We want a pocket multi-tool for campers, built round a real pair of pliers. People who camp out of one rucksack keep telling us they carry pliers, a knife, a saw, a mallet for tent pegs and a tin of small tools, and then leave half at home. So: needle-nose pliers with wire cutters, a knife, a wood saw, an awl, a file, a screwdriver, a can and bottle opener, a wire stripper, a hammer, a safety whistle and something that lights a fire in the wet. It should turn ordinary quarter-inch (6.35 mm) hex bits, and clip onto cord up to 6 mm thick. The clip is for carrying, never for climbing.

Packed up it has to stay within 125 x 40 x 28 mm and 250 g. The knife and saw must come out without unpacking the pliers. The pliers' tips should open at least 20 mm, and the cutters should give at least six times the hand's force. Assume a hard squeeze of 300 N and hammer blows of 1,000 N. Once open, no blade may fold on anyone's fingers: allow 80 N at the tip of the knife or the can opener, and 60 N at the saw's. Cutters get notched on hard wire, so the owner must be able to change them with a small screwdriver.

It will be rained on and put away wet. We plan on 50,000 a year. Shops would sell it at about 80 dollars, so it can't cost us more than 20 to make, packed. How you make it and who supplies it is up to you.

---

**What the loads become**

A 300 N squeeze acts about 70 mm from where each handle joins its jaw. If a stop 7 mm from that pivot carries it, the stop sees 300 x 70 / 7 = 3,000 N. A knife tip 74.5 mm out, locked 5 mm from its pivot, puts 80 x 74.5 / 5 = 1,190 N on its lock. These two forces size the handles. The 20 dollar limit is the other pressure, because the list of functions is long. Pieces should repeat, and features should come out of a die rather than a milling machine.

**Getting pliers into 125 mm**

Plain pliers with fixed handles would be about 166 mm long: 46.6 mm of jaw, 14 mm to the handle pivots and 105 mm of handle. So each handle swings 171 degrees round its jaw's tang, and the head ends up inside two channels whose open sides meet. The folded length is then set by the handle and the hammer head, about 113 mm.

The channels are closed when folded, so a knife in there could only be reached by unpacking the pliers. Knife and saw therefore lie outside, each between its frame's front wall and a windowed outer plate, on the same pivot as the jaw. The short tools stay inside the right channel at its far end. The left channel's end holds the hammer.

**Handles folded from 1.2 mm strip**

Cast handles would need walls of about 1.5 mm, a quarter as heavy again, and their springs would be extra pieces. I fold the frames from 1.2 mm strip of 420 stainless, hardened to 48 HRC. The progressive die also cuts the blade lock from each frame, and the short tools' spring from the right one.

The end of the web is the stop for the jaw. It bears on the full 6.2 mm width of the tang: 3,000 / (6.2 x 1.2) = 400 MPa on average. The front bend has to be broken beside the blade lock's thumb tab, so the neck next to the stop is kept 5.5 mm wide at the wall and sweeps into the web with large radii.

A dimpled leaf spring, riveted to the web, drops into notches in the tang and holds the handle open or folded. It ends short of the stop and carries none of the squeeze. One catch fits both handles.

**Jaws and cutters**

Both jaws are the same investment casting in 420 at 50 HRC, one turned over. That saves a second set of tooling. Each opens 17 degrees from the middle, so the tips part by 2 x 46.6 x sin 17 = 27 mm.

Cutting edges ground into the jaws would be cheaper, but the owner couldn't replace them, and 50 HRC is soft for hard wire. So each jaw has a pocket for a 1.8 mm insert of O1 tool steel at 60 HRC. The pocket's back wall takes the cutting force, and an M2.5 screw only keeps the insert in. The flat faces stand 0.02 mm each side of the middle plane, so the edges pass 0.04 mm apart.

**Locking knife and saw**

A spring that merely holds the blade by friction can't resist 6 N·m at the pivot. A separate lock plate would add a piece and 1 mm of thickness. Instead, a leaf 29 mm long and 4.6 mm wide is cut from the front wall. When the blade is fully open, the leaf springs 1 mm behind its tang and wedges on a 12.5 degree ramp, which takes up the play. The leaf is a thin strut. Its slits stop under the outer plate to keep it short.

The leaf also sets the frames' thickness. In 1 mm strip I estimate that it would fold at about 1,400 N, only 18% above the knife's 1,190 N, and fingers depend on it. In 1.2 mm strip it takes 1,400 x 1.2³ = 2,400 N, twice the need. The extra 0.2 mm lies on the outside, because the catch has no room to spare. Folding isn't the only limit: the leaf's end meets the tang over 1.1 x 1 mm at most, so it bears at least 1,190 / 1.1 = 1,080 MPa on average, near the strip's yield. That end has to be widened, or its bedding-in worked out, before release.

Thicker strip makes the leaf 1.7 times as stiff, so it gets little preload: left free, it would go 1.6 mm behind the tang. As a blade starts to open, it bends 1.6 mm at its dimple, 25.6 mm from the root. That is 3 x 200,000 x 1.2 x 1.6 / (2 x 25.6²) = 880 MPa, and the strip yields at about 1,300 MPa. Releasing a blade takes about 40 N of thumb.

The blades are 2.2 mm thick and are blanked, hardened and ground. The saw's back is ground thinner than its teeth so that it doesn't bind.

**One lock for four short tools**

Awl, file, opener and driver are blanked from one 2 mm strip and share one tang shape, so a single lever locks all of them. The driver also lifts bottle caps, and the opener strips wire. The lever's tooth enters each tang by 0.9 mm. With 80 N on the opener 32.4 mm out, the tooth sees 80 x 32.4 / 5.4 = 480 N, or 270 MPa over 2 x 0.9 mm. The lever has ribs, a fin and a shaped tooth along one pull direction, which suits metal injection moulding at this volume. Its spring, cut from the frame's web, bends 2.6 mm at 31 mm from the root when the lever is pressed: 3 x 200,000 x 1.2 x 2.6 / (2 x 31²) = 970 MPa. This too takes about 40 N of thumb.

**Hammer, bit socket and clip in one casting**

These share the left handle's end, so one casting in 420 does all three jobs. Its shoulders lie 0.05 mm from the ends of the channel's walls, while the screws have 0.2 mm of clearance round them. A blow therefore reaches the walls first. The overlap is about 0.55 x 3 mm on each wall's rounded end, so 1,000 N gives about 300 MPa on average.

The hex socket is 6.45 mm across flats and 7 mm deep. It is blind, because a through hole would let the bit slide out under thrust. The clip is closed by a bent 1.6 mm spring wire. Its ends sit in two holes 3 mm apart, so pushing it in twists the wire, and the twist returns it.

On its way in, a cord has to pass between the gate's end and the hook's far wall. With that wall and the hammer's face 3 mm further in, it would have only about 4.5 mm, and a 6 mm cord would have to squash. Where the wall stands it has 4.5 + 3 = 7.5 mm, or about 7 mm under the hook's sloping roof.

**Whistle and fire rod**

The whistle is two ABS mouldings, ultrasonically welded. It snaps into the left frame and pulls out for use. It should sound at about 6 kHz; how loudly has still to be measured. A bought ferrocerium rod, 3 x 27 mm, is glued into its spine.

**Pivots that set their own drag**

The handle pivots and the short tools' pivot are headed barrels, each closed by a screw. The handle barrels end 0.25 mm short of the screw's head and the tool barrel 0.6 mm short, so the screw clamps the stack and sets the drag. Barrels, screws and rivets are cold headed. Whatever is riveted after fitting is 304, which spreads without cracking. Washers and shims are stamped bronze. The M2.5 and M3 pan head screws are bought.

**Order of assembly**

1. Rivet the jaws together, grind the rivet flush and screw in the cutters.
2. Rivet a catch into the right frame.
3. Lay the right frame on its back wall. Slide in shims and short tools one by one over a rising pilot pin, then follow it with the tool barrel. Fit the lock lever and rivet its pin.
4. Spring the wire gate into the hammer, slide the hammer into the left frame, rivet in the other catch and fit the back screws.
5. Fit both outer plates on their spacers.
6. Set each jaw tang in its channel, slide in washers and blade, and close the pivot.
7. Set the drag with thread locker, then snap in the whistle.

**Check against the brief**

- Packed size: met, about 113 x 35 x 25 mm over screw heads and fire rod, against 125 x 40 x 28 mm.
- Mass: met, 228 g against 250 g.
- Knife and saw reached while folded: met.
- Tips open 20 mm: met, 27 mm.
- Six times the hand's force at the cutters: missed over most of the edge. With the hand 85 mm from the rivet it is 7.3 at the heel, 5.6 at the middle and 4.5 at the outer end. Hard wire belongs at the heel. A 2 mm wire laid against it is centred 11.6 + 1 = 12.6 mm from the rivet, and 85 / 12.6 = 6.7. The instructions in the box should therefore send hard wire there, beside the cutter's screw, and leave the outer edge to soft wire. That doesn't close the miss: six times needs the edge within 85 / 6 = 14.2 mm of the rivet, and it runs to 18.8 mm. Longer handles alone can't do it: they would need 6 x 18.8 - 85 = 28 mm more, and the packed length has only 12 mm to spare. So the cutters must move in or get shorter, unless the buyer accepts six times at the heel only. That question is still to be answered.
- 300 N squeeze: to be tested. I expect the web's end to bed in slightly at the back edge of the jaw's shoulder. The neck beside the lock tab is the other place to watch.
- Blade and opener locks: to be tested. I estimate that the knife's leaf folds at about 2,400 N against the 1,190 N needed, but its end has first to be widened, or its bedding-in worked out. Fingers depend on it, so the test comes before release. About 40 N of thumb to release a lock is stiff, and has to be tried with cold, wet hands.
- Hammer blows of 1,000 N: to be tested.
- Hex bits: met, with 0.1 mm of clearance. Nothing but the fit keeps a bit in.
- 6 mm cord: met. It fits inside the closed hook, and on its way in it has about 7 mm between the gate's end and the hook's far wall. The gate closes lightly. The clip is for carrying only, but nothing on the casting says so yet; a warning against climbing must be added.
- Changeable cutters: met, one T8 screw each.
- Wet use, the whistle and fire rod included: to be tested. Most of the tool is stainless, but the cutters are not and rely on their chrome finish.
- 20 dollars: not costed. Prices for pieces, assembly and packing at 50,000 a year must be added up before tooling is ordered. Identical jaws, inserts and catches, one tang for four tools, and locks cut from the frames all serve it.

One limit in use: an open short tool meets the hammer head when the handles are folded, so the short tools are used with the handles apart.

design.py (build123d, millimetres) builds the pieces and their assembly, and ends with product, the parts list, where each made piece names the folder of its shop programs. Its other words: bodies: what moves as one, the first standing still; joins: how the copies of a body hold; joints: a tree, each at 0 in the pose drawn; after: joints that move first; stops: copies that meet at the end of a range; followers: pushed along until they touch; order: each copy with the way it comes from, and how far; show: about six seconds of the product at work; stands: false if it is held, hung or bolted down; bends: pressed aside as the other moves; in_place: wound, tied or threaded where it sits; limbs: a latch, tab or flap that bends as part of its piece; yearly: how many are made in a year; spec: the ratings, loads, sizes and flows of such a product. Part 1 of 2:

FILE: design.py
"""Folding pliers multi-tool: knife, saw, four short tools, hammer with hook, whistle with fire rod."""
from math import asin, atan2, cos, degrees, radians, sin, tan

from build123d import *


# Outlines are lists of corners: (x, y), or (x, y, radius).
RIVET_HEIGHT = 115.5
JAW_OPEN = 17  # each jaw, from the middle
FOLD = 171  # a handle's swing from working to stowed
KNIFE_OUT, SAW_OUT = 27.3, 26.5
TOOL_IN = {"awl": 143, "file": 108, "opener": 0, "driver": 48}  # from fully open

# Jaw: x from the rivet to the tip, z from the lap face
JAW_T, TIP_T, TANG_T, TAPER_FROM = 8, 2.2, 6.2, 23  # thicknesses
HUB = (8.7, 10.6)
TIP, BACK, BACK_CHAMFER = (46.6, 1.8), (4, 12.2), (1, 0.7)
GRIP = [(9.1, 2.3, 0.8), (11.5, 1.6, 3), (21.6, 1.6), (22.6, 2.3, 0.4), (23.7, 1.6), (24.8, 2.5, 0.4), (25.8, 1.7),
        (26.8, 2.3, 0.4), (27.7, 1.3), (28.7, 1.7, 0.4), (29.4, 0.7), (30.4, 1, 0.4), (31.4, 0)]
POCKET_BACK = 7.2  # the insert is set against it, and the cutting force goes into the jaw there
SHOULDER = [(8.6, POCKET_BACK), (4, 11.4)]
POCKET = [(17.7, POCKET_BACK, 2.5), (18.3, 1.6, 1.2), (20, 1.6)]
LAP_R, SEAT, RELIEF = 7, [(8, 1), (17.2, 1), (17.2, 6), (8, 6)], 0.2  # ground pads for the other jaw and the insert; the seat runs on past the throat
SIDE_PLAY = 0.02  # the seat stands proud of the lap face, so that the edges pass
PIVOT, TANG_R, WEB_END = (-14.1, -8.45), 5, -1.5
CAM_FLOOR, CAM_RAMP = 4.45, 35  # two notches in the tang's round; their ramps hold the handle open and folded
RIVET_D, RIVET_HEAD, RIVET_PLAY = 6, 7.2, 0.1
HUB_RECESS, HUB_RECESS_W, HUB_RECESS_DEPTH = [(2.2, -7.6), (6.4, 0), (2.2, 7.6)], 2.2, 0.4
INSERT_T, INSERT_SCREW, INSERT_HOLE, CUTTING_EDGE = 1.8, (12.5, 4.3), 3, -0.4
INSERT_THREAD, INSERT_SINK = 2.5, 2.9  # M2.5
INSERT = [(9.6, 0.4, 0.3), (10.8, 0.5, 0.6), (11.6, CUTTING_EDGE), (18.8, CUTTING_EDGE), (19.2, 1.3, 0.3), (18, 2, 1),
          (17.45, POCKET_BACK, 2.5), (8.7, POCKET_BACK, 0.5), (9.6, 3.6, 6)]
INSERT_BEVEL = ([(8, CUTTING_EDGE), (21, CUTTING_EDGE)], 0, -45)  # a bevel is its edge, level and angle
INSERT_LEAD = ([(11, CUTTING_EDGE + 0.6), (12.5, CUTTING_EDGE - 0.9)], -0.15, 15)  # where the edges first meet, it guides them past each other

# Handles: x from the pivot along the handle, y toward the open side, z from the middle of the channel to the blade
SHEET, FRAME_T, BEND_R, BEND_K, SLIT = 1, 1.2, 1.5, 0.43, 1.2  # the frames are thicker than the plates, so that a lock leaf doesn't fold
TOOL_T, SHIM_T, TIP_ROOM = 2, 0.2, 2.5
BLADE_T, WASHER_T, TANG_WASHER_T, WASHER_D = 2.2, 0.8, 1.2, 10
FLOAT = 0.1  # each stack is so much narrower than its channel; the screw draws the walls in
INSIDE = 4 * (TOOL_T + SHIM_T) + TIP_ROOM
Z_IN = INSIDE / 2
Z_WALL = Z_IN + FRAME_T
Z_BLADE = Z_WALL + SHEET + WASHER_T
Z_CAP = Z_BLADE + BLADE_T + WASHER_T
Z_PLATE = Z_WALL + 2 * (SHEET + BEND_R)
Z_JAW = Z_IN - TANG_WASHER_T - TANG_T / 2
WEB, RIM = -7.7, 8  # outer faces of the web and of the plate's flange
WALL_Y, FACE_Y, Z_WEB = WEB + FRAME_T + BEND_R, RIM - SHEET - BEND_R, Z_IN - BEND_R  # where the bends begin
BEND_END = WALL_Y - radians(90) * (BEND_R + BEND_K * FRAME_T)  # where the web begins in a wall's flat
ON_WEB = Plane((0, WEB, 0), x_dir=(1, 0, 0), z_dir=(0, 1, 0))
PIVOT_HOLE, TOOL_HOLE, M3_HOLE, TAIL_HOLE, PLAY = 5.6, 4.8, 3.4, 1.7, 0.1
PIVOT_BORE, TOOL_BORE, PIN_BORE, FIT = 7 / 32 * 25.4, 3 / 16 * 25.4, 2.5, 0.04  # reamed or honed, where a lock depends on the fit
TOOL_PIVOT, LEVER_PIN = (81.7, 1.3), (70.4, -4.5)
HAMMER_SCREWS, HAMMER_THREAD = [(73.9, 3.35), (66, 1.5)], 3  # M3; the second, at the back only
RIGHT_WEB, LEFT_WEB = 50.3, 60
FLARE = [(-3, WALL_Y), (WEB_END, -6.3, 3.3)]  # a wall's edge runs on round the bend, and sweeps into the stop
WALL_TOP = [(-6.3, 7.3, 3.3), (-6.2, -2.2, 4), FLARE[0]]
RIGHT_WALL = [*WALL_TOP, (RIGHT_WEB, WALL_Y), (51.7, WALL_Y, 0.5), (51.7, -6.1, 0.5), (60.5, -6.1, 5),
              (63.5, -6.7, 5), (88.4, -6.7, 2), (88.1, 3.9, 4), (83.6, 7.5, 4)]
LEFT_WALL = [*WALL_TOP, (LEFT_WEB, WALL_Y), (61.6, WALL_Y, 0.5), (61.6, -6.7, 0.5), (82.4, 4.5, 1.8), (82.4, 7.5, 1.8)]
NAIL_SCALLOP = [(51, 8), (55.5, 4.6, 3), (66, 4.6, 3), (70.5, 8)]  # in the right handle's back wall
LEAF_ROOT, LEAF_SIDES, LEAF_NOSE = 33, (-2.6, 2), 5.5  # the blade's lock leaf, joined to the wall only at its root; its slits stop short under the plate, so that it doesn't buckle
LEAF_TAB = 14.5  # its tip widens into a thumb tab, which ends where the wall's bend begins
LEAF_END = [(3.7, -3.9), (3.93, WALL_Y)]  # it meets the tang near the rim, and is square to the line to the root
LEAF = [(LEAF_ROOT + SLIT, LEAF_SIDES[1]), (LEAF_NOSE, LEAF_SIDES[1], 0.6), (LEAF_NOSE, -1.9, 3), LEAF_END[0], (*LEAF_END[1], 0.1),
        (LEAF_TAB, WALL_Y, 0.6), (LEAF_TAB, -3.9, 0.6), (16.8, LEAF_SIDES[0], 2), (LEAF_ROOT + SLIT, LEAF_SIDES[0])]
TAB_FROM, TAB_TO = LEAF_END[0][0] - SLIT, LEAF_TAB + SLIT  # the front bend is cut away between these
TAB_ROOM = [(TAB_FROM, LEAF_END[0][1]), (TAB_FROM, -5.8, 1.8), (6.2, BEND_END, 10), (TAB_TO, BEND_END, 2.8),
            (TAB_TO, LEAF_END[0][1])]  # the neck beside it carries the squeeze, and widens into the web
LEAF_L, LOCK_DEPTH, FREE_DEPTH = LEAF_ROOT - LEAF_END[1][0], 1, 1.6  # how far the leaf stands behind the open blade, and would if free
DIMPLE, DIMPLE_SIZE, PIT = (7.4, 0), (1.3, 0.35), (2, 0.5)  # blade detent: place, top and height, and its pit
LEAF_RISE = degrees(atan2(Z_BLADE - Z_WALL - DIMPLE_SIZE[1], LEAF_ROOT - DIMPLE[0] + DIMPLE_SIZE[0] / 2))  # with the dimple on the tang
LEAF_LOCKED, LEAF_FREE = (degrees(asin((Z_BLADE + depth - Z_WALL) / LEAF_L)) for depth in (LOCK_DEPTH, FREE_DEPTH))
LEAF_BACK = LEAF_L * (1 - cos(radians(LEAF_LOCKED))) + FRAME_T * sin(radians(LEAF_LOCKED))  # its upper edge draws back so far as it rises
CATCH_T, CATCH_W, CATCH_ROOT, CATCH_ENDS = 0.8, 8, 14.5, (-1.3, 20.5)  # a leaf spring on the web; it rides on the tang and ends short of its shoulder
CATCH_DIMPLE, CATCH_SIZE = (0.4, 0), (1.2, 0.5)  # place, top and height
CATCH_RISE, CATCH_LOW, CATCH_FREE = 2.4, 0.75, 3.8  # degrees off the web: in a notch, on the tang's round, and free
CATCH_RIVET_AT, CATCH_HOLE, CATCH_RIVET = (17.3, 0), 2.1, (3.2, 0.6, 0.3, 2)  # head diameter, height and chamfer, and shank
TONGUE_ROOT, TONGUE_TIP, TONGUE_W, TONGUE_PRELOAD = 21, 53.5, 3.9, 1  # the lock lever's spring; degrees of preload when locked
ROD_SLOT, SNAP_AT, SNAP_D = (24, 5.6), (61.5, 5.2), 1.8

PLATE_START, FINGER, EAR_END = 3.9, -1.9, 14
FINGER_TOP = Z_PLATE - BEND_R - 0.4
EAR = [(FINGER, FACE_Y), (-3.2, FACE_Y, 0.5), (-3.2, 7, 0.4), (-6.2, 7, 2.5), (-6.2, -2.2, 4), (-0.5, -5.6, 4),
       (4.6, -2.6, 3), (4.6, 3.3, 1), (EAR_END, 3.3, 1), (EAR_END, FACE_Y)]
PLATE_TOP = [(PLATE_START, FACE_Y), (24.2, 0.5, 5), (30.1, -5.1, 4), (46.3, -5, 4), (51, -1.7, 4)]
RIGHT_FLANGE, LEFT_FLANGE = 77.4, 70.4  # their reliefs reach past the bend and keep clear of the screw holes
RIGHT_FACE = [*PLATE_TOP, (73, -1.7, 5), (80, -5.6, 4), (88.5, -5.7, 1.3), (88.1, 3.9, 4), (83.4, RIM, 3.5), (78.7, RIM, 1.2),
              (78.7, FACE_Y, 0.5), (RIGHT_FLANGE, FACE_Y)]
LEFT_FACE = [*PLATE_TOP, (68.8, -1.9, 4), (82.6, 4.1, 2), (82.6, 7.7, 2.2), (71.7, 7.7, 1), (71.7, FACE_Y, 0.5), (LEFT_FLANGE, FACE_Y)]
WINDOWS = [[(26.6, 0.2, 0.6), (47.6, -1.4, 0.6), (47, -2.8, 0.6), (30.2, -2.9, 1)], [(49.6, 0.2, 0.5), (52.8, 4.4, 0.8), (62.9, 4.4, 1.5), (69.2, 0.2, 0.6)]]
RIGHT_WINDOWS = [[(19.2, 4.4, 0.6), (34.9, 4.4, 0.5), (33.5, 1.7, 0.5), (21.5, 2.6, 1)], [(39.2, 4.4, 0.5), (48.8, 4.4, 0.5), (46.7, 0.6, 0.5), (37.1, 1.3, 0.5)]]
BRIDGES, BRIDGE_DROP = [(56, 4.4), (32, 4.4), (32, 1.8), (49.6, 0.2), (56, 0.2)], 0.3  # the two bars between the right windows lie lower
RIGHT_CREASE, LEFT_CREASE = (85.2, -2.2, -38), (77.8, 4.5, -19)  # a point on it, and the way to the tip
JOGGLE_ANGLE, JOGGLE_SLOPE = 25, 2
PLATE_BORE, PLATE_SPACER_D = 6, 7.5  # the right plate's tail sits on a spigot of its spacer
SPIGOT_D, SPIGOT_H = PLATE_BORE - PLAY, SHEET - 0.1  # it ends below the plate's face, so the screw's head clamps the plate

# Blades: x from the pivot to the tip, y toward the edge
RAMP, PLUNGE, BLADE_SHUT = 12.5, 10.4, 1  # shut, a blade rests on its kick a degree short of the handle's line
KICK = [(x, RIM - SHEET + x * tan(radians(BLADE_SHUT)), radius) for x, radius in ((7.8, 0.6), (5.5, 3))]  # lies flat on the plate's flange
RAMP_TOP = LEAF_BACK + (BLADE_T - LOCK_DEPTH) * tan(radians(RAMP)) + FIT  # beyond the flat leaf's end; the leaf takes up the pivot's play
LOCK_SKEW = (LEAF_END[1][0] - LEAF_END[0][0]) / (LEAF_END[0][1] - LEAF_END[1][1])
LOCK_FACE = [(-LEAF_END[0][0] - RAMP_TOP - (y + LEAF_END[0][1]) * LOCK_SKEW, y) for y in (6.5, 5.2, 3.2)]  # wheel's start, outer corner, inner corner
LOCK_RAMP = (LOCK_FACE[::2], BLADE_T, RAMP - 90)
KICK_RELIEF = ([(10, KICK[0][1]), (0, KICK[0][1])], 0.9, -60)  # it clears the plate's bend
BLADE_TANG = [(9.2, 4.7, 1.5), *KICK, (-2.7, 6.45, 5), *[(x - 0.03, y) for x, y in LOCK_FACE[1:]], (-5.2, 1.8, 3), (-5.3, -3.1, 1.5), (-3, -5.9, 4),
              (-FINGER, -5.9, 0.5), (-FINGER, -RIM, 0.2)]
THUMB_SLOT = [(8.6, -0.6, 0.9), (12.4, -5.4, 2), (27.9, -5.5, 1), (25.4, -2.3, 3)]
KNIFE_EDGE = [(74.5, 2.6), (52, 6.9, 150), (PLUNGE, 5)]
KNIFE = [*BLADE_TANG, (30.5, -8.4, 20), (70.5, -2.2, 6), *KNIFE_EDGE]
KNIFE_FLANKS, KNIFE_HONE = ([([(79, 1.74), *KNIFE_EDGE[1:]], (BLADE_T + side * land) / 2, side * angle) for side in (1, -1)] for land, angle in ((0.5, 6), (0, 20)))
SAW_EDGE, SAW_BACK, SAW_BACK_T, SAW_TAPER = 4.9, -8.5, 1.4, 1.5  # the back is thinner than the teeth
SAW = [*BLADE_TANG, (29.5, -8.3, 20), (66, -2.7, 4), (70.3, SAW_EDGE, 0.8), (14.5, SAW_EDGE), (12.2, 5.7, 0.6), (11.2, 4, 0.8)]
GULLET_FIRST, GULLET_PITCH, GULLETS, GULLET_DEPTH, GULLET_SKEW, VEE = 15.4, 2.1, 25, 2.4, 38, 60

# Short tools: x from the pivot to the tip
TOOL_R, FLAT, NOTCH_FLOOR, HEEL = 6, 4.9, -4.6, -7
SHUT_RAMP = [(4, FLAT), (0.2, 4.6), (-1.9, 5.35, 2), (-4, 5.35), (-4, 7), (4, 7)]  # the lock tooth presses a shut tool home on it
REST = 3.9  # the blunt land on which a shut tool lies on the lever's knuckle
LAND = [(9.5, REST, 2), (8, FLAT, 2)]
NECK = [(7.2, HEEL, 0.8), (7.2, -4, 0.6), (10.5, -4, 1), (14.5, -6.7, 1.5)]
SPUR = [(11.6, HEEL, 0.7), (8.1, -4.6, 1.5), (8.1, -3, 0.6)]
AWL = [*SPUR, (33, -3, 18), (39.4, 0, 0.15), (14.5, 2.1, 2), (12.4, REST, 1), *LAND]
EYE, EYE_SIZE, EYE_TILT = (23.6, -0.7), (5.4, 2.4), -4
AWL_BEVEL = ([(42, -0.6), (22, 4.3)], TOOL_T, -35)  # on the back
FILE = [*SPUR, (36, -1.6, 4), (40.9, -0.4, 0.4), (40.9, 1.9, 0.4), (13.2, 2.7, 0.8), (12.4, REST, 1), *LAND]
FILE_FIRST, FILE_PITCH, FILE_CUTS, FILE_ANGLE = 15, 1.1, 20, 55
FILE_FLANKS = (10, 50)  # a tooth's face and back, from upright; the cuts meet in points that lean toward the tip
FILE_DEPTH = FILE_PITCH * sin(radians(FILE_ANGLE)) / sum(tan(radians(flank)) for flank in FILE_FLANKS) + 0.02
FILE_TIP = (36.6, 40.9, 0.4)  # taper from, to, and thickness at the end, ISO 2380
STRIPPER = [(16.4, FLAT, 1), (13.3, 2.6, 0.3), (11.7, REST, 0.5)]
OPENER = [*NECK, (32.4, -6.3, 0.8), (30.9, 0.7, 14), (25.2, 5.3, 0.3), (25.2, -2.2, 1.8), (17.1, -0.9, 1.6), (17.1, 2.4, 1.5), (20.2, 2.4, 0.4),
          (18.6, FLAT, 2), *STRIPPER, *LAND]
OPENER_BEVELS = [([(32, 6.1), (21, 4.9)], 0.1, 17), ([(17.95, 6.05), STRIPPER[1], (12.1, 3.575)], 0, 60)]  # beak; wire stripper, which ends short of the land
DRIVER = [*NECK, (27, -6.6, 1), (33.5, -4.8, 0.4), (33.5, 0.2, 0.4), (27, 1.8, 0.8), (21.5, -1.7, 7), (15.8, 0.4, 3.4), (15.8, 4.2, 1), (17.7, 4.2, 0.5),
          (17.3, 5.9, 1), (13.9, 5.9, 1.5), (12.3, REST, 1.8), *LAND]
DRIVER_TIP = (27.3, 33.5, 0.8)
NAIL_GROOVE, NAIL_SIZE, NAIL_DEPTH = (21, -5.1), (9.4, 1.5), 0.5  # round ends
NAIL_FACES = {"driver": (TOOL_T, 0),  # the groove on its back lies in the wall's scallop
              "opener": (TOOL_T,)}  # the shut driver covers its back, so its front is grooved, not plain

# Lock lever: from its pin, as it lies when locked
LEVER_W, LEVER_LIFT, LEVER_SHUT, LEVER_BAR = INSIDE - 0.3, 5.73, 0.5, -1.35  # degrees on a tang's round, and deeper on its shut ramp
KNUCKLE_R = TOOL_PIVOT[1] - LEVER_PIN[1] - REST
TOOTH, TOOTH_TOP, TOOTH_TAPER = (9.8, 11.8), 0.9, (-2, 5)  # it wedges in the notch, clear of the floor
LEVER = [(7, LEVER_BAR, 2), (KNUCKLE_R, LEVER_BAR), (KNUCKLE_R, KNUCKLE_R, KNUCKLE_R), (-KNUCKLE_R, KNUCKLE_R, KNUCKLE_R), (-KNUCKLE_R, LEVER_BAR),
         (-18.6, LEVER_BAR, 0.2), (-18.6, -2.5, 0.3), (-7, -2.5, 3), (-5, -2.8, 3), (11.9, -2.8, 0.6)]
PAD_END, PAD_FACE = LEVER[5], LEVER[6][1]
LEVER_PRESSED, FIN, FIN_TOP, TOOL_SPACER_D = 6.4, (1.8, 3), 7.8, 9  # so far in, a fin meets the tool spacer and saves the spring
PIN_HEAD, PIN_PROUD = (2.6, 0.5), 0.2  # a shouldered pin, riveted into the back wall only
PAD_RIBS = (-12.6, 1.6, 7, 0.5)  # middle, pitch, count, radius; locked, they lie just below the web's face

# Hammer, gate and whistle, in the left handle's coordinates
HAMMER_T, BOSS_T, NOSE_T, POCKET_DEPTH, HAMMER_FACE = 12.4, 4.4, 3.6, 1, 106.8  # thicknesses
HAMMER_CROWN = [(HAMMER_FACE, 19.2, 2.5), (90.1, 23.7, 3)]
HAMMER = [(63, -1.6, 1), (71, -1.6, 1), (73.3, -2.7, 1), (80.5, -2.7, 0.8), (80.5, 2.6, 1), (96, 9.3, 1), (103.2, 7, 1), (103.2, -3.1, 1.2),
          (97.3, -3.1, 1), (96.6, -2.7, 0.5), (95.6, -2.7, 0.5), (93.8, -3.8, 0.3), (98.5, -5, 3), (HAMMER_FACE, -5, 2.2), *HAMMER_CROWN,
          (87.9, 8, 7), (69, 7.2, 3), (63, 4.2, 1.5)]
HAMMER_POCKETS = [[(89, 5), (102, 5), (102, -3.2), (105, -3.2, 0.6), (105, 18.3, 2), (91.4, 22.2, 2.3)],
                  [(83.2, 4.8, 0.4), (88.1, 6.8, 0.4), (88.4, 10.2, 0.3), (86, 7.7, 3), (83.2, 6.8, 0.4)]]
HAMMER_KEY, KEY_T = [(88.2, 13), (90, 13), (91, 21.8), (88.2, 21.8, 1.2)], 4
GATE_BOSS = [(71, -3), (81, -3), (81, 2.6), (80.5, 3.4), (71, -1.7)]  # thinned, to lie between the gate's legs
HOOK_NOSE = [(93, NOSE_T / 2), (97, NOSE_T / 2), (99, HAMMER_T / 2), (93, HAMMER_T / 2)]  # x and z
FACE_RIBS = (7.7, 2.25, 9, 0.9)  # middle, pitch, count, radius of the flutes between them
SOCKET_AT, SOCKET_AF = (96.2, 15.3), 6.45  # for 6.35 mm hex bits, ISO 1173
SOCKET_DEPTH, SOCKET_PILOT, CHIP_ROOM = 7, 6.5, 0.5  # blind, so that its floor takes the thrust on the bit
HEX_END = POCKET_DEPTH + SOCKET_DEPTH - HAMMER_T / 2
GATE_D, GATE_W, GATE_HOLE, GATE_STUB = 1.6, 9, (1.7, 3.2), 5.2
GATE_BENDS = (2, 3.5, 3.5, 3.5, 3.5, 2)  # radii; wide at kinks and nose, where the wire works hardest
GATE_HOLES, GATE_KINK, GATE_END = [(79, -1.15), (76, -1.15)], (91.3, -3.55), (96.1, -1.87)
WHISTLE_T, WHISTLE_RIB, WHISTLE_WALL, DRAFT = 10.4, 0.4, 1.2, 0.5
WHISTLE = [(60.3, -7.9, 0.5), (67.8, -7.9, 1), (80.3, -5.9, 0.3), (80.3, -2.9, 0.3), (73.2, -2.9, 1), (70.5, -1.6, 1), (60.3, -1.6, 0.5)]  # it seats on the hammer's shank
CHAMBER = [(61.6, -3, 0.6), (61.6, -6.6, 0.4), (67.6, -6.6), (67.6, -3, 0.6)]  # with the window, it sounds at about 6 kHz
WINDWAY, WINDWAY_W = [(81, -3.8), (72, -4.8), (67.4, -5.8), (64.8, -5.8), (64.8, -7), (63.6, -8.3), (67.4, -8.3), (67.4, -6.7),
                      (72, -5.8), (81, -4.5)], 3.5  # with lip and window
ARM_W, ARM_T, ARM_TIP_T, ARM_END = 2.2, 1.3, 0.9, SNAP_AT[1] + 1.3  # a tapered spring arm on each half snaps into the frame's wall

BARB, BARB_LEAD, BARB_HOLD = 0.4, 30, 60  # its height in the wall, and the slopes of its lead-in and of its holding flank
Z_ARM = WHISTLE_T / 2 + WHISTLE_RIB
PEG_AT, PEG = (69.6, -3.5), (1.4, 2)
DIRECTOR = (0.5, 0.3)  # base and height of the ridges that melt in the weld
DIRECTORS = [[(63.9, -7.2), (60.8, -7.2), (60.8, -2.3), (70.3, -2.3), (73, -3.7), (79.9, -3.4)],  # round the chamber, and along the windway
             [(67.8, -7.2), (72, -6.3), (79.9, -5.2)], [(26.5, -4.9), (59.5, -4.9)]]  # the windway's other wall, and the spine
WHISTLE_RIBS, RIB_SIZE = [((64.8, -6), -7), ((69.7, -4.1), -19)], (7, 1.5)
FLUTE_FIRST, FLUTE_PITCH, FLUTES, FLUTE_SLANT = 1.2, 1.7, 7, 9.1
ROD_D, ROD_BED, ROD_Y, ROD_FROM, ROD_L, SPINE_T = 3, 3.2, -7.7, 25.4, 27, 5.2

SPINE = [(22.2, WEB, 0.3), (22.2, -8.7, 0.6), (ROD_FROM - 0.4, -8.7), (ROD_FROM + 0.4, -8), (ROD_FROM + ROD_L, -8), (ROD_FROM + ROD_L, -8.7, 0.3), (60.6, -8.7, 0.5),
         (61.4, -7.5), (61.4, -2), (55, 0, 5), (40, 0, 10), (24.6, -3.6, 1), (24.6, WEB)]  # it backs the whole rod, and its lip lies on the web

# Fasteners: head diameter, height and chamfer; thread or shank diameter and length. Every screw goes in with thread locker.
SET_GAP, TOOL_GAP = 0.25, 0.6  # the barrels end short of their screws' heads, so the screws set the drag; the tool stack scatters more
CAP = (12.4, 2.2, 1.6, 4, 7)
TOOL_SCREW = (7.5, 2.2, 0.9, 3, 6)
PIVOT_BARREL = (9, 1.8, 0.6, PIVOT_BORE - FIT, Z_WALL + Z_CAP - SET_GAP)
TOOL_BARREL = (7.5, 1.8, 0.6, TOOL_BORE - FIT, Z_WALL + Z_PLATE + SHEET - TOOL_GAP)
PAN_SCREWS = {"Insert screw": (5, 2.1, 0.7, INSERT_THREAD, 5), "Hammer screw": (5.6, 2.4, 0.8, HAMMER_THREAD, 12), "Back screw": (5.6, 2.4, 0.8, HAMMER_THREAD, 5)}
PITCH, TAP_DRILL = {2.5: 0.45, 3: 0.5, 4: 0.7}, {2.5: 2.05, 3: 2.5, 4: 3.3}
TIP_CHAMFER = 0.15
RUN_OUT = 1.5  # pitches of plain shank under a head; the barrel's mouth is bored to clear them
T10, T8, RECESS_DEPTH = 2.8, 2.4, 1.3  # six-lobe recesses, ISO 10664


def outline(corners):
    """The face inside a list of corners."""
    points, runs = [Vector(*c[:2]) for c in corners], []
    for k, (corner, point) in enumerate(zip(corners, points)):
        before, after = (points[k - 1] - point).normalized(), (points[(k + 1) % len(points)] - point).normalized()
        radius, half = (*corner, 0)[2], radians(before.get_angle(after) / 2)
        reach, crown = radius / tan(half), radius / sin(half) - radius
        runs.append([point + before * reach, point + (before + after).normalized() * crown, point + after * reach] if radius else [point])
    lines = [Edge.make_line(runs[k - 1][-1], run[0]) for k, run in enumerate(runs) if runs[k - 1][-1] != run[0]]
    face = Face(Wire(lines + [Edge.make_three_point_arc(*run) for run in runs if len(run) == 3]))
    return face if face.normal_at().Z > 0 else -face


def turned(point, angle, about=(0, 0)):
    a = radians(angle)
    return about[0] + point[0] * cos(a) - point[1] * sin(a), about[1] + point[0] * sin(a) + point[1] * cos(a)


def edge_path(edge):
    with BuildLine() as line:
        Line(*edge) if len(edge) == 2 else FilletPolyline(*[c[:2] for c in edge], radius=edge[1][2])
    return line.wire()


def bevel(edge, z, angle):
    """What a wheel takes off: the metal lies left of the edge and rises from z at the angle (falls, if negative)."""
    path, rise = edge_path(edge), 2.2 if angle > 0 else -2.2
    width = min(rise / tan(radians(angle)), 15)
    wedge = outline([(0, z), (width, z + width * tan(radians(angle))), (width, z + 2 * rise), (-0.1, z + 2 * rise), (-0.1, z)])
    return Solid.sweep(Plane(path @ 0, x_dir=Vector(0, 0, 1).cross(path % 0), z_dir=path % 0) * wedge, path)


def six_lobe(size):
    return outline([(*turned((size * (0.33 if k % 2 else 0.62), 0), 30 * k), size * (0.15 if k % 2 else 0.09)) for k in range(12)])


def catch_notch(side, back):
    """About the pivot, with the handle open (side 1) or folded (-1): the catch's dimple sits at the foot of the ramp."""
    x, y = turned((CATCH_DIMPLE[0] + side * CATCH_SIZE[0] / 2 - CATCH_ROOT, CATCH_T + CATCH_SIZE[1]), -CATCH_RISE, (CATCH_ROOT, WEB + FRAME_T))
    foot, end = [(x + side * (y - level) / tan(radians(CAM_RAMP)), level) for level in (-CAM_FLOOR, WEB)]
    return outline([(*foot, 0.5), end, (back, WEB), (back, -CAM_FLOOR, 1)])


def jaw_casting():
    slope = (BACK[1] - TIP[1]) / (TIP[0] - BACK[0])
    nose = outline([(8, 0), *GRIP, (TIP[0], 0), (*TIP, 0.5), (*BACK, 15), (-2.5, 11.9, 8), (-7.1, 6)])
    foot, heel = [Vector(turned((x, -y), -2 * JAW_OPEN)) for x, y in SHOULDER]  # the other jaw's shoulder, wide open
    stop = [tuple(heel + (foot - heel) * share)[:2] for share in (-0.1, 0.5)]
    tang = [(-9.8, -0.3, 0.5), *[(*turned(c[:2], -FOLD, PIVOT), *c[2:]) for c in
            ((WEB_END, WEB - 0.2), (WEB_END, -TANG_R, 0.5), (TANG_R, -TANG_R, TANG_R), (TANG_R, TANG_R, TANG_R), (-TANG_R, TANG_R, TANG_R), (-TANG_R, -3, 2))]]
    notches = [Pos(PIVOT) * Rot(0, 0, -FOLD) * catch_notch(1, WEB_END), Pos(PIVOT) * catch_notch(-1, TANG_R)]
    with BuildPart() as envelope:  # the nose's taper and the chamfers along its back
        for x, half in ((-22, JAW_T / 2), (TAPER_FROM, JAW_T / 2), (TIP[0] + 0.2, TIP_T / 2)):
            back, (wide, deep) = BACK[1] + 0.01 - slope * (x - BACK[0]), BACK_CHAMFER
            with BuildSketch(Plane.YZ.offset(x)):
                Polygon((-15, -half), (back - wide, -half), (back, deep - half), (back, half - deep), (back - wide, half), (-15, half), align=None)
        loft(ruled=True)
    with BuildPart() as jaw:
        extrude(nose, JAW_T / 2, both=True)
        with BuildSketch(Plane.XY.offset(RELIEF)):  # the other jaw's room, and the insert's pocket
            add(outline([*SHOULDER, (SHOULDER[1][0], 13), (-9, 13), (-9, -1), (20, -1), *POCKET[::-1]]))
        extrude(amount=-JAW_T, mode=Mode.SUBTRACT)
        with BuildSketch(Plane.XY.offset(RELIEF)):
            Ellipse(*HUB)
        extrude(amount=JAW_T / 2 - RELIEF)
        with BuildSketch():
            Circle(LAP_R)
        extrude(amount=RELIEF)
        extrude(Pos(0, 0, -SIDE_PLAY) * (nose & outline(SEAT)), RELIEF + SIDE_PLAY)
        extrude(Pos(0, 0, RELIEF) * outline([(-6, -0.3), (-11, -0.4), PIVOT, (-12.2, -12.8), (-8, -11.5, 3), *stop, (1, -9)]), TANG_T / 2 - RELIEF)
        extrude(outline(tang) - notches, TANG_T / 2, both=True)
        add(envelope, mode=Mode.INTERSECT)
        with BuildSketch(Plane.XY.offset(JAW_T / 2)):
            SlotArc(Edge.make_three_point_arc(*HUB_RECESS), HUB_RECESS_W)
        extrude(amount=-HUB_RECESS_DEPTH, mode=Mode.SUBTRACT)
    return jaw.part


def make_jaw():
    with BuildPart() as jaw:
        add(jaw_casting())
        with Locations((0, 0, JAW_T / 2)):
            CounterSinkHole(RIVET_D / 2, RIVET_HEAD / 2, counter_sink_angle=90)
            with Locations(INSERT_SCREW):
                CounterSinkHole(INSERT_THREAD / 2, INSERT_SINK / 2, counter_sink_angle=90)
            with Locations(PIVOT):
                Hole(PIVOT_HOLE / 2)
    return jaw.part


def make_rivet():
    shank, head = (RIVET_D - RIVET_PLAY) / 2, RIVET_HEAD / 2
    neck = JAW_T / 2 - (head - shank)
    with BuildPart() as rivet:
        with BuildSketch(Plane.XZ):
            Polygon((0, -JAW_T / 2), (head, -JAW_T / 2), (shank, -neck), (shank, neck), (head, JAW_T / 2), (0, JAW_T / 2), align=None)
        revolve(axis=Axis.Z)
    return rivet.part


def make_insert():
    """In its jaw's x and y."""
    with BuildPart() as insert:
        extrude(outline(INSERT), -INSERT_T)
        with Locations(INSERT_SCREW):
            Hole(INSERT_HOLE / 2)
        add([bevel(*INSERT_BEVEL), bevel(*INSERT_LEAD)], mode=Mode.SUBTRACT)
    return insert.part


def rectangle(xs, ys):
    return outline([(xs[0], ys[0]), (xs[1], ys[0]), (xs[1], ys[1]), (xs[0], ys[1])])


def leaf_slit():
    """The cut round the lock leaf; beside its tab, it runs on through the bend."""
    leaf = outline(LEAF)
    with BuildSketch() as slit:
        offset(leaf, SLIT)
        add(outline(TAB_ROOM))
        add(leaf, mode=Mode.SUBTRACT)
        split(bisect_by=Plane.YZ.offset(LEAF_ROOT + SLIT / 2), keep=Keep.BOTTOM)
        with Locations((LEAF_ROOT + SLIT / 2, LEAF_SIDES[0] - SLIT / 2), (LEAF_ROOT + SLIT / 2, LEAF_SIDES[1] + SLIT / 2)):
            Circle(SLIT / 2)
    return slit.face()


def web_slit(start, end, y):
    return Pos((start + end) / 2, y) * SlotOverall(end - start, SLIT).face()


def tongue_slits():
    return [web_slit(TONGUE_ROOT - SLIT, TONGUE_TIP, side * (TONGUE_W + SLIT) / 2) for side in (1, -1)]


def tongue_rise(lift):
    """The lever's spring lies on the end of the lever's pad."""
    end, inside, radius = PAD_END
    x, y = turned((end + radius, inside), -lift, LEVER_PIN)
    return degrees(atan2(y - WEB, x - TONGUE_ROOT))


def rod_slot():
    return Pos(ROD_SLOT[0] + 20, 0) * RectangleRounded(40, ROD_SLOT[1], 0.8).face()


def catch_hole():
    return Pos(CATCH_RIVET_AT) * Circle(CATCH_HOLE / 2).face()


def dimpled_leaf(shape, thickness, root, rise, at, size):
    """A spring that points toward the pivot, bent up at its root."""
    top, height = size
    with BuildPart() as leaf:
        extrude(shape, thickness)
        split(bisect_by=Plane.YZ.offset(root), keep=Keep.BOTTOM)
        for z, mode in ((thickness, Mode.ADD), (0, Mode.SUBTRACT)):
            with Locations((*at, z)):
                Cone(top / 2 + height, top / 2, height, align=(Align.CENTER, Align.CENTER, Align.MIN), mode=mode)
    return leaf.part.rotate(Axis((root, 0, 0), (0, 1, 0)), rise)


def bend_flat(web_end):
    """The strip between a wall and the web, in the wall's flat."""
    return outline([*FLARE, (WEB_END, BEND_END), (web_end, BEND_END), (web_end, WALL_Y)])


def bent(flat):
    """That strip, laid round the front bend."""
    arc = Edge.make_circle(BEND_R, Plane((-10, WALL_Y, Z_WEB), x_dir=(0, 0, 1), z_dir=(1, 0, 0)), 0, 90)
    inside = Face.extrude(arc, (80, 0, 0)) & extrude(Pos(0, 0, Z_IN) * flat, 2 * BEND_R, dir=(0, 1, -1))
    return [Solid.thicken(face, -FRAME_T) for face in inside.faces()]


def channel(wall, web_end):
    """Two walls and a web, whose end is the stop for the tang. The lock leaf is cut from the front wall and bent toward the blade."""
    leaf = outline([(LEAF_ROOT, y) if x > LEAF_ROOT else (x, y, *r) for x, y, *r in LEAF])
    slit, hole, strip = leaf_slit(), catch_hole(), bend_flat(web_end)
    bends = [*bent(strip - slit), *[bend.mirror(Plane.XY) for bend in bent(strip)]]
    with BuildPart() as frame:
        for z in (Z_IN, -Z_WALL):
            extrude(Pos(0, 0, z) * outline(wall), FRAME_T)
        Hole(PIVOT_BORE / 2, 2 * Z_WALL)
        extrude([Pos(0, 0, Z_IN) * cut for cut in (slit, leaf)], FRAME_T, dir=(0, 0, 1), mode=Mode.SUBTRACT)
        extrude(ON_WEB * (rectangle((WEB_END, web_end), (-Z_WEB, Z_WEB)) - hole), FRAME_T)
        add(bends)
        add(Pos(0, 0, Z_IN) * dimpled_leaf(leaf, FRAME_T, LEAF_ROOT, LEAF_RISE, DIMPLE, DIMPLE_SIZE))
    return frame.part


def make_right_frame():
    blank, tongue = channel(RIGHT_WALL, RIGHT_WEB), extrude(ON_WEB * rectangle((TONGUE_ROOT, TONGUE_TIP), (-TONGUE_W / 2, TONGUE_W / 2)), FRAME_T)
    slits = [ON_WEB * slit for slit in tongue_slits()]
    with BuildPart() as frame:
        add(blank)
        extrude(slits, FRAME_T, mode=Mode.SUBTRACT)
        add(tongue, mode=Mode.SUBTRACT)
        add(tongue.rotate(Axis((TONGUE_ROOT, WEB, 0), (0, 0, 1)), tongue_rise(LEVER_LIFT)))
        extrude(Pos(0, 0, -Z_WALL) * outline(NAIL_SCALLOP), FRAME_T, mode=Mode.SUBTRACT)
        for at, d in ((TOOL_PIVOT, TOOL_BORE), (LEVER_PIN, TAIL_HOLE)):
            with Locations(at):
                Hole(d / 2, 2 * Z_WALL)
        with Locations((*LEVER_PIN, Z_WALL)):
            Hole(PIN_BORE / 2, FRAME_T)
    return frame.part


def make_left_frame():
    blank, slot = channel(LEFT_WALL, LEFT_WEB), ON_WEB * rod_slot()
    with BuildPart() as frame:
        add(blank)
        extrude(slot, FRAME_T, mode=Mode.SUBTRACT)
        for at, d in ((HAMMER_SCREWS[0], M3_HOLE), (SNAP_AT, SNAP_D)):
            with Locations(at):
                Hole(d / 2, 2 * Z_WALL)
        with Locations((*HAMMER_SCREWS[1], -Z_IN)):
            Hole(M3_HOLE / 2, 2 * FRAME_T)
        mirror(about=Plane.XY, mode=Mode.REPLACE)
    return frame.part


def catch_blank():
    with BuildSketch() as blank:
        add(rectangle(CATCH_ENDS, (-CATCH_W / 2, CATCH_W / 2)))
        fillet(blank.vertices(), CATCH_T)
        add(catch_hole(), mode=Mode.SUBTRACT)
    return blank.face()


def make_catch():
    """z = 0 lies on the web."""
    blank = catch_blank()
    leaf = dimpled_leaf(blank, CATCH_T, CATCH_ROOT, CATCH_RISE, CATCH_DIMPLE, CATCH_SIZE)
    with BuildPart() as catch:
        extrude(blank, CATCH_T)
        split(bisect_by=Plane.YZ.offset(CATCH_ROOT))
        add(leaf)
    return catch.part


def catch_rivet_profile():
    """From its head, outside the web, to the root of its tail."""
    head, height, edge, shank = CATCH_RIVET
    return [(0, -height), (head / 2 - edge, -height), (head / 2, edge - height), (head / 2, 0), (shank / 2, 0), (shank / 2, FRAME_T + CATCH_T)]


def make_catch_rivet():
    head = catch_rivet_profile()
    with BuildPart() as rivet:
        revolve(Plane.XZ * outline([*head, *[(r, FRAME_T + CATCH_T - z) for r, z in head[3::-1]]]), Axis.Z)
    return rivet.part


def plate(face, flange_end, windows, crease, screw, hole):
    """A windowed face with a joggled tip, a flange down to the frame, and an ear bent under the blade."""
    run, drop = turned((JOGGLE_SLOPE, 0), JOGGLE_ANGLE)
    lap, outer = SHEET / 2 * tan(radians(JOGGLE_ANGLE / 2)), BEND_R + SHEET
    joggle = outline([(-120, 0), (-lap, 0, BEND_R), (run - lap, -drop, outer), (20, -drop), (20, SHEET - drop),
                      (run + lap, SHEET - drop, BEND_R), (lap, SHEET, outer), (-120, SHEET)])
    top, inner = Z_PLATE + SHEET, RIM - SHEET
    flange = outline([(FACE_Y, top), (RIM, top, outer), (RIM, Z_WALL), (inner, Z_WALL), (inner, Z_PLATE, BEND_R), (FACE_Y, Z_PLATE)])
    hook = outline([(FACE_Y, Z_WALL), (RIM, Z_WALL, outer), (RIM, FINGER_TOP), (inner, FINGER_TOP), (inner, Z_WALL + SHEET, BEND_R), (FACE_Y, Z_WALL + SHEET)])
    with BuildPart() as part:
        extrude(Pos(*crease[:2], Z_PLATE) * Rot(0, 0, crease[2]) * (Plane.XZ * joggle), 80, both=True)
        with BuildSketch(Plane.XY.offset(Z_PLATE)):
            add(outline(face))
            add([outline(window) for window in windows], mode=Mode.SUBTRACT)
            with Locations(screw):
                Circle(hole / 2, mode=Mode.SUBTRACT)
        extrude(amount=2 * SHEET, both=True, mode=Mode.INTERSECT)
        extrude(Plane.YZ.offset(PLATE_START) * flange, flange_end - PLATE_START)
        with Locations((PLATE_START, RIM, Z_WALL)):
            Box(EAR_END + SLIT - PLATE_START, SHEET, FINGER_TOP - Z_WALL, align=(Align.MIN, Align.MAX, Align.MIN), mode=Mode.SUBTRACT)
        extrude(Plane.YZ.offset(FINGER) * hook, EAR_END - FINGER)
        with BuildSketch(Plane.XY.offset(Z_WALL)):
            add(outline(EAR))
            Circle(PIVOT_HOLE / 2, mode=Mode.SUBTRACT)
        extrude(amount=SHEET)
    return part.part


def make_right_plate():
    with BuildPart() as part:
        add(plate(RIGHT_FACE, RIGHT_FLANGE, WINDOWS + RIGHT_WINDOWS, RIGHT_CREASE, TOOL_PIVOT, PLATE_BORE))
        extrude(Pos(0, 0, Z_PLATE + SHEET) * outline(BRIDGES), -BRIDGE_DROP, mode=Mode.SUBTRACT)
    return part.part


def make_left_plate():
    return mirror(plate(LEFT_FACE, LEFT_FLANGE, WINDOWS, LEFT_CREASE, HAMMER_SCREWS[0], M3_HOLE), Plane.XY)


def blade_blank(shape, bore=PIVOT_BORE):
    with BuildSketch() as sketch:
        add(outline(shape))
        add(outline(THUMB_SLOT), mode=Mode.SUBTRACT)
        Circle(bore / 2, mode=Mode.SUBTRACT)
    return sketch.face()


def blade(shape):
    """A blade with its detent pit and lock ramp; z = 0 lies toward the frame."""
    with BuildPart() as part:
        extrude(blade_blank(shape), BLADE_T)
        with Locations(DIMPLE):
            Hole(PIT[0] / 2, PIT[1])
        add([bevel(*LOCK_RAMP), bevel(*KICK_RELIEF)], mode=Mode.SUBTRACT)
    return part.part


def make_knife():
    with BuildPart() as knife:
        add(blade(KNIFE))
        for grind in KNIFE_FLANKS + KNIFE_HONE:
            add(bevel(*grind), mode=Mode.SUBTRACT)
    return knife.part

def make_saw():
    half = 2 * GULLET_DEPTH * tan(radians(VEE / 2))
    vee = outline([(0, 0), (half, 2 * GULLET_DEPTH), (-half, 2 * GULLET_DEPTH)])
    gullets = [Pos(GULLET_FIRST + k * GULLET_PITCH, SAW_EDGE - GULLET_DEPTH, BLADE_T / 2) * Rot(0, GULLET_SKEW * (-1) ** (k + 1), 0) * vee for k in range(GULLETS)]
    with BuildPart() as saw:
        add(blade(SAW))
        extrude(gullets, 4, both=True, mode=Mode.SUBTRACT)  # they cross, and leave two rows of pointed teeth
        for side in (1, -1):
            add(bevel([(PLUNGE, SAW_BACK), (72, SAW_BACK)], (BLADE_T + side * SAW_BACK_T) / 2, side * SAW_TAPER), mode=Mode.SUBTRACT)
        mirror(about=Plane.XY, mode=Mode.REPLACE)
    return saw.part


def flank(side, y, *radius):
    """A point on the near (0) or far (1) flank of the lock tooth."""
    return TOOTH[side] + (TOOTH_TOP - y) * tan(radians(TOOTH_TAPER[side])), y, *radius


def tool_blank(shape, bore=TOOL_BORE):
    """A short tool's outline on the common tang: a ramp holds it shut, and a notch of the tooth's form locks it open."""
    dx, dy = TOOL_PIVOT[0] - LEVER_PIN[0], TOOL_PIVOT[1] - LEVER_PIN[1]
    notch = [(flank(side, y + dy)[0] - dx, y, radius) for side, y, radius in ((0, NOTCH_FLOOR, 0.2), (0, HEEL, 0), (1, HEEL, 0), (1, NOTCH_FLOOR, 0.2))]
    with BuildSketch() as sketch:
        Circle(TOOL_R)
        add(outline([(0, HEEL), *shape, (0, FLAT)]))
        add([outline(notch), outline(SHUT_RAMP)], mode=Mode.SUBTRACT)
        Circle(bore / 2, mode=Mode.SUBTRACT)
    return sketch.face()


def nail_grooves(name):
    return [extrude(Pos(*NAIL_GROOVE, z) * SlotOverall(*NAIL_SIZE), NAIL_DEPTH, both=True) for z in NAIL_FACES[name]]


def tip_grind(start, end, thickness):
    """The two bevels of a screwdriver's tip: edge, z and angle."""
    angle = degrees(atan2((TOOL_T - thickness) / 2, end - start))
    return [([(end, -8), (end, 8)], (TOOL_T + side * thickness) / 2, side * angle) for side in (1, -1)]


def make_awl():
    with BuildPart() as awl:
        extrude(tool_blank(AWL), TOOL_T)
        with BuildSketch(), Locations(EYE):
            SlotOverall(*EYE_SIZE, rotation=EYE_TILT)
        extrude(amount=TOOL_T, mode=Mode.SUBTRACT)
        add(bevel(*AWL_BEVEL), mode=Mode.SUBTRACT)
    return awl.part


def make_file():
    face, back = (2 * FILE_DEPTH * tan(radians(angle)) for angle in FILE_FLANKS)
    with BuildPart() as file:
        extrude(tool_blank(FILE), TOOL_T)
        for side in (1, -1):
            vee = Plane.YZ * outline([(0, -FILE_DEPTH), (side * face, FILE_DEPTH), (-side * back, FILE_DEPTH)])
            cuts = [Pos(FILE_FIRST + k * FILE_PITCH, 0, TOOL_T) * Rot(0, 0, side * FILE_ANGLE) * vee for k in range(FILE_CUTS)]
            extrude(cuts, 4.5, both=True, mode=Mode.SUBTRACT)
        add([bevel(*grind) for grind in tip_grind(*FILE_TIP)], mode=Mode.SUBTRACT)
    return file.part


def make_opener():
    grooves = nail_grooves("opener")
    with BuildPart() as opener:
        extrude(tool_blank(OPENER), TOOL_T)
        add(grooves, mode=Mode.SUBTRACT)
        add([bevel(*grind) for grind in OPENER_BEVELS], mode=Mode.SUBTRACT)
    return opener.part


def make_driver():
    grooves = nail_grooves("driver")
    with BuildPart() as driver:
        extrude(tool_blank(DRIVER), TOOL_T)
        add(grooves, mode=Mode.SUBTRACT)
        add([bevel(*grind) for grind in tip_grind(*DRIVER_TIP)], mode=Mode.SUBTRACT)
    return driver.part


def lever_moulding():
    middle, pitch, count, radius = PAD_RIBS
    with BuildPart() as lever:
        with BuildSketch():
            add(outline([*LEVER, flank(1, -0.2), flank(1, TOOTH_TOP, 0.2), flank(0, TOOTH_TOP, 0.2), flank(0, -0.6, 0.3)]))
            with Locations((middle, PAD_FACE)), GridLocations(pitch, 0, count, 1):
                Circle(radius)
        extrude(amount=LEVER_W / 2, both=True)
        stop = turned(tuple(Vector(TOOL_PIVOT) - Vector(LEVER_PIN)), LEVER_PRESSED)[0] - TOOL_SPACER_D / 2
        with BuildSketch(Plane.ZX.offset(LEVER_BAR)), Locations((0, stop)):
            Rectangle(*FIN, align=(Align.CENTER, Align.MAX))
        extrude(amount=FIN_TOP - LEVER_BAR, taper=DRAFT)
    return lever.part


def make_lever():
    with BuildPart() as lever:
        add(lever_moulding())
        Hole(PIN_BORE / 2)
    return lever.part


def pin_profile():
    """From the pin's front end to the root of its tail."""
    shank, end = (PIN_BORE - FIT) / 2, -Z_WALL - PIN_PROUD
    return [(0, end), (shank - PIN_PROUD, end), (shank, -Z_WALL), (shank, Z_IN), ((TAIL_HOLE - FIT) / 2, Z_IN)]


def make_lever_pin():
    tail, head, top = (TAIL_HOLE - FIT) / 2, PIN_HEAD[0] / 2, Z_WALL + PIN_HEAD[1]
    with BuildPart() as pin:
        revolve(Plane.XZ * outline([*pin_profile(), (tail, Z_WALL), (head, Z_WALL), (head, top), (0, top)]), Axis.Z)
    return pin.part


def hammer_casting():
    middle, pitch, count, radius = FACE_RIBS
    wall = Face(outline(LEFT_WALL).outer_wire().offset_2d(0.05))
    with BuildPart() as hammer:
        extrude(outline(HAMMER), HAMMER_T / 2)
        chamfer(hammer.edges().group_by(Axis.Z)[-1], 0.25)
        with BuildSketch(), Locations((HAMMER_FACE + radius / 2, middle)), GridLocations(0, pitch, 1, count):
            Circle(radius)
        extrude(amount=HAMMER_T, mode=Mode.SUBTRACT)
        extrude(outline(HAMMER_KEY), KEY_T / 2)
        for face, z in ((wall, Z_IN - FLOAT / 2), (outline(GATE_BOSS), BOSS_T / 2), *[(outline(pocket), HAMMER_T / 2 - POCKET_DEPTH) for pocket in HAMMER_POCKETS]):
            extrude(Pos(0, 0, z) * face, HAMMER_T, dir=(0, 0, 1), mode=Mode.SUBTRACT)
        extrude(Plane.XZ * outline(HOOK_NOSE), 6, mode=Mode.SUBTRACT)
        mirror(about=Plane.XY)
        with BuildSketch(), Locations(SOCKET_AT):  # the socket is cored from the front to the parting
            Circle(SOCKET_AF / 2 - 0.4)
        extrude(amount=-HAMMER_T, mode=Mode.SUBTRACT)
    return hammer.part


def make_hammer():
    radius, floor = SOCKET_PILOT / 2, HEX_END + CHIP_ROOM
    pilot = outline([(0, -HAMMER_T), (radius, -HAMMER_T), (radius, floor), (0, floor + 0.3 * SOCKET_PILOT)])
    with BuildPart() as hammer:
        add(hammer_casting())
        add(Pos(SOCKET_AT) * Solid.revolve(Plane.XZ * pilot, 360, Axis.Z), mode=Mode.SUBTRACT)
        with BuildSketch(Plane.XY.offset(HEX_END)), Locations(SOCKET_AT):
            RegularPolygon(SOCKET_AF / 2, 6, major_radius=False, rotation=30)
        extrude(amount=-HAMMER_T, mode=Mode.SUBTRACT)
        with Locations(HAMMER_SCREWS):
            Hole(HAMMER_THREAD / 2)
        for at, side in zip(GATE_HOLES, (-1, 1)):
            with Locations((*at, side * BOSS_T / 2)):
                Hole(GATE_HOLE[0] / 2, GATE_HOLE[1])
    return hammer.part


def gate_path():
    front, back = [[(*hole, side * (GATE_W / 2 - GATE_STUB))] + [(*at, side * GATE_W / 2) for at in (hole, GATE_KINK, GATE_END)]
                   for hole, side in zip(GATE_HOLES, (-1, 1))]
    return front + back[::-1]


def make_gate():
    with BuildPart() as gate:
        with BuildLine() as wire:
            FilletPolyline(*gate_path(), radius=GATE_BENDS)
        with BuildSketch(Plane.XY.offset(gate_path()[0][2])), Locations(GATE_HOLES[0]):
            Circle(GATE_D / 2)
        sweep(path=wire.line)
    return gate.part


def snap_arm():
    x, half, root = SNAP_AT[0], ARM_W / 2, CHAMBER[0][1]
    return outline([(x - half, root), (x + half, root), (x + half, ARM_END, 1), (x - half, ARM_END, 1)])


def whistle_body():
    """The outside of half a whistle, standing on its weld face."""
    underside = [(WHISTLE[-1][1], Z_ARM - ARM_T), (SNAP_AT[1] - SNAP_D, Z_ARM - ARM_TIP_T), (ARM_END, Z_ARM - ARM_TIP_T)]
    taper = Plane.YZ.offset(SNAP_AT[0]) * outline([*underside, (ARM_END, Z_ARM - ARM_T)])
    with BuildPart() as body:
        extrude(outline(WHISTLE), WHISTLE_T / 2, taper=DRAFT)
        for k in range(FLUTES):
            with Locations((*turned((FLUTE_FIRST + k * FLUTE_PITCH, -0.35), FLUTE_SLANT, WHISTLE[1]), 0)):
                Cone(0.6, 0.7, WHISTLE_T / 2, align=(Align.CENTER, Align.CENTER, Align.MIN), mode=Mode.SUBTRACT)
        extrude(outline(SPINE), SPINE_T / 2)
        with BuildSketch(Plane.XY.offset(WHISTLE_T / 2)):
            for at, angle in WHISTLE_RIBS:
                with Locations(at):
                    SlotOverall(*RIB_SIZE, rotation=angle)
        extrude(amount=WHISTLE_RIB)
        extrude(Pos(0, 0, Z_ARM) * snap_arm(), -ARM_T)
        extrude(taper, ARM_W, both=True, mode=Mode.SUBTRACT)
        for depth in (Z_ARM - Z_IN, BARB):  # the barb is a leaning cone that fills the hole's rim
            lead, hold = (depth / tan(radians(slope)) for slope in (BARB_LEAD, BARB_HOLD))
            with BuildSketch(Plane.XY.offset(Z_IN + depth)), Locations((SNAP_AT[0], SNAP_AT[1] + (hold - lead) / 2)):
                Circle((SNAP_D - lead - hold) / 2)
        loft()
    return body.part


def whistle_half(peg):
    """The back half has a peg that locates the front half for welding."""
    with BuildPart() as half:
        add(whistle_body())
        with Locations(PEG_AT):
            if peg:
                Cylinder(PEG[0] / 2, 2 * PEG[1])
            else:
                Hole((PEG[0] + PLAY) / 2, PEG[1] + 0.3)
        extrude(outline(CHAMBER), WHISTLE_T / 2 - WHISTLE_WALL, taper=DRAFT, mode=Mode.SUBTRACT)
        extrude(outline(WINDWAY), WINDWAY_W / 2, taper=DRAFT, mode=Mode.SUBTRACT)
        with BuildSketch(Plane.YZ.offset(ROD_FROM)), Locations((ROD_Y, 0)):
            Circle(ROD_BED / 2)
        extrude(amount=ROD_L, mode=Mode.SUBTRACT)
    return half.part


def make_whistle_back():
    """As moulded: its energy directors stand into the front half, and melt in the weld."""
    base, height = DIRECTOR
    with BuildPart() as half:
        add(whistle_half(peg=True))
        for run in DIRECTORS:
            with BuildLine() as seam:
                Polyline(*run)
            with BuildSketch(Plane(run[0], x_dir=Vector(0, 0, 1).cross(seam.line % 0), z_dir=seam.line % 0)):
                Polygon((-base / 2, 0), (0, -height), (base / 2, 0), align=None)
            sweep(path=seam.wire(), transition=Transition.RIGHT)
    return half.part


def make_whistle_front():
    return mirror(whistle_half(peg=False), Plane.XY)


def screw_profile(head_d, head_h, edge, d, length):
    return [(0, head_h), (head_d / 2 - edge, head_h), (head_d / 2, head_h - edge), (head_d / 2, 0), (d / 2, 0),
            (d / 2, TIP_CHAMFER - length), (d / 2 - TIP_CHAMFER, -length), (0, -length)]


def screw(sizes, recess=T10):
    """A six-lobe screw; the head bears on z = 0."""
    with BuildPart() as part:
        revolve(Plane.XZ * outline(screw_profile(*sizes)), Axis.Z)
        extrude(Pos(0, 0, sizes[1]) * six_lobe(recess), -RECESS_DEPTH, mode=Mode.SUBTRACT)
    return part.part


def barrel_bore(mate):
    """Thread depth, tap drill and its depth, for the screw that closes a barrel."""
    return mate[4] + 1.5, TAP_DRILL[mate[3]], mate[4] + 3.5


def barrel(sizes, mate):
    thread, drill, depth = barrel_bore(mate)
    bore = [(0, 0), (mate[3] / 2, 0), (mate[3] / 2, thread), (drill / 2, thread), (drill / 2, depth), (0, depth + 0.3 * drill)]
    with BuildPart() as part:
        add(screw(sizes))
        revolve(Pos(0, 0, -sizes[4]) * (Plane.XZ * outline(bore)), Axis.Z, mode=Mode.SUBTRACT)
    return part.part


def make_cap_screw():
    return screw(CAP)


def make_tool_screw():
    return screw(TOOL_SCREW)


def make_pivot_barrel():
    return barrel(PIVOT_BARREL, CAP)


def make_tool_barrel():
    return barrel(TOOL_BARREL, TOOL_SCREW)


RINGS = {  # outside, bore, thickness
    "Blade washer": (WASHER_D, PIVOT_HOLE, WASHER_T),
    "Tang washer": (WASHER_D, PIVOT_HOLE, TANG_WASHER_T),
    "Tang spacer": (9, PIVOT_HOLE, INSIDE - TANG_T - TANG_WASHER_T - FLOAT),
    "Shim": (9.5, TOOL_HOLE, SHIM_T),
    "Tool spacer": (TOOL_SPACER_D, TOOL_HOLE, TIP_ROOM - FLOAT),
    "Left plate spacer": (5.6, M3_HOLE, Z_PLATE - Z_WALL),
}
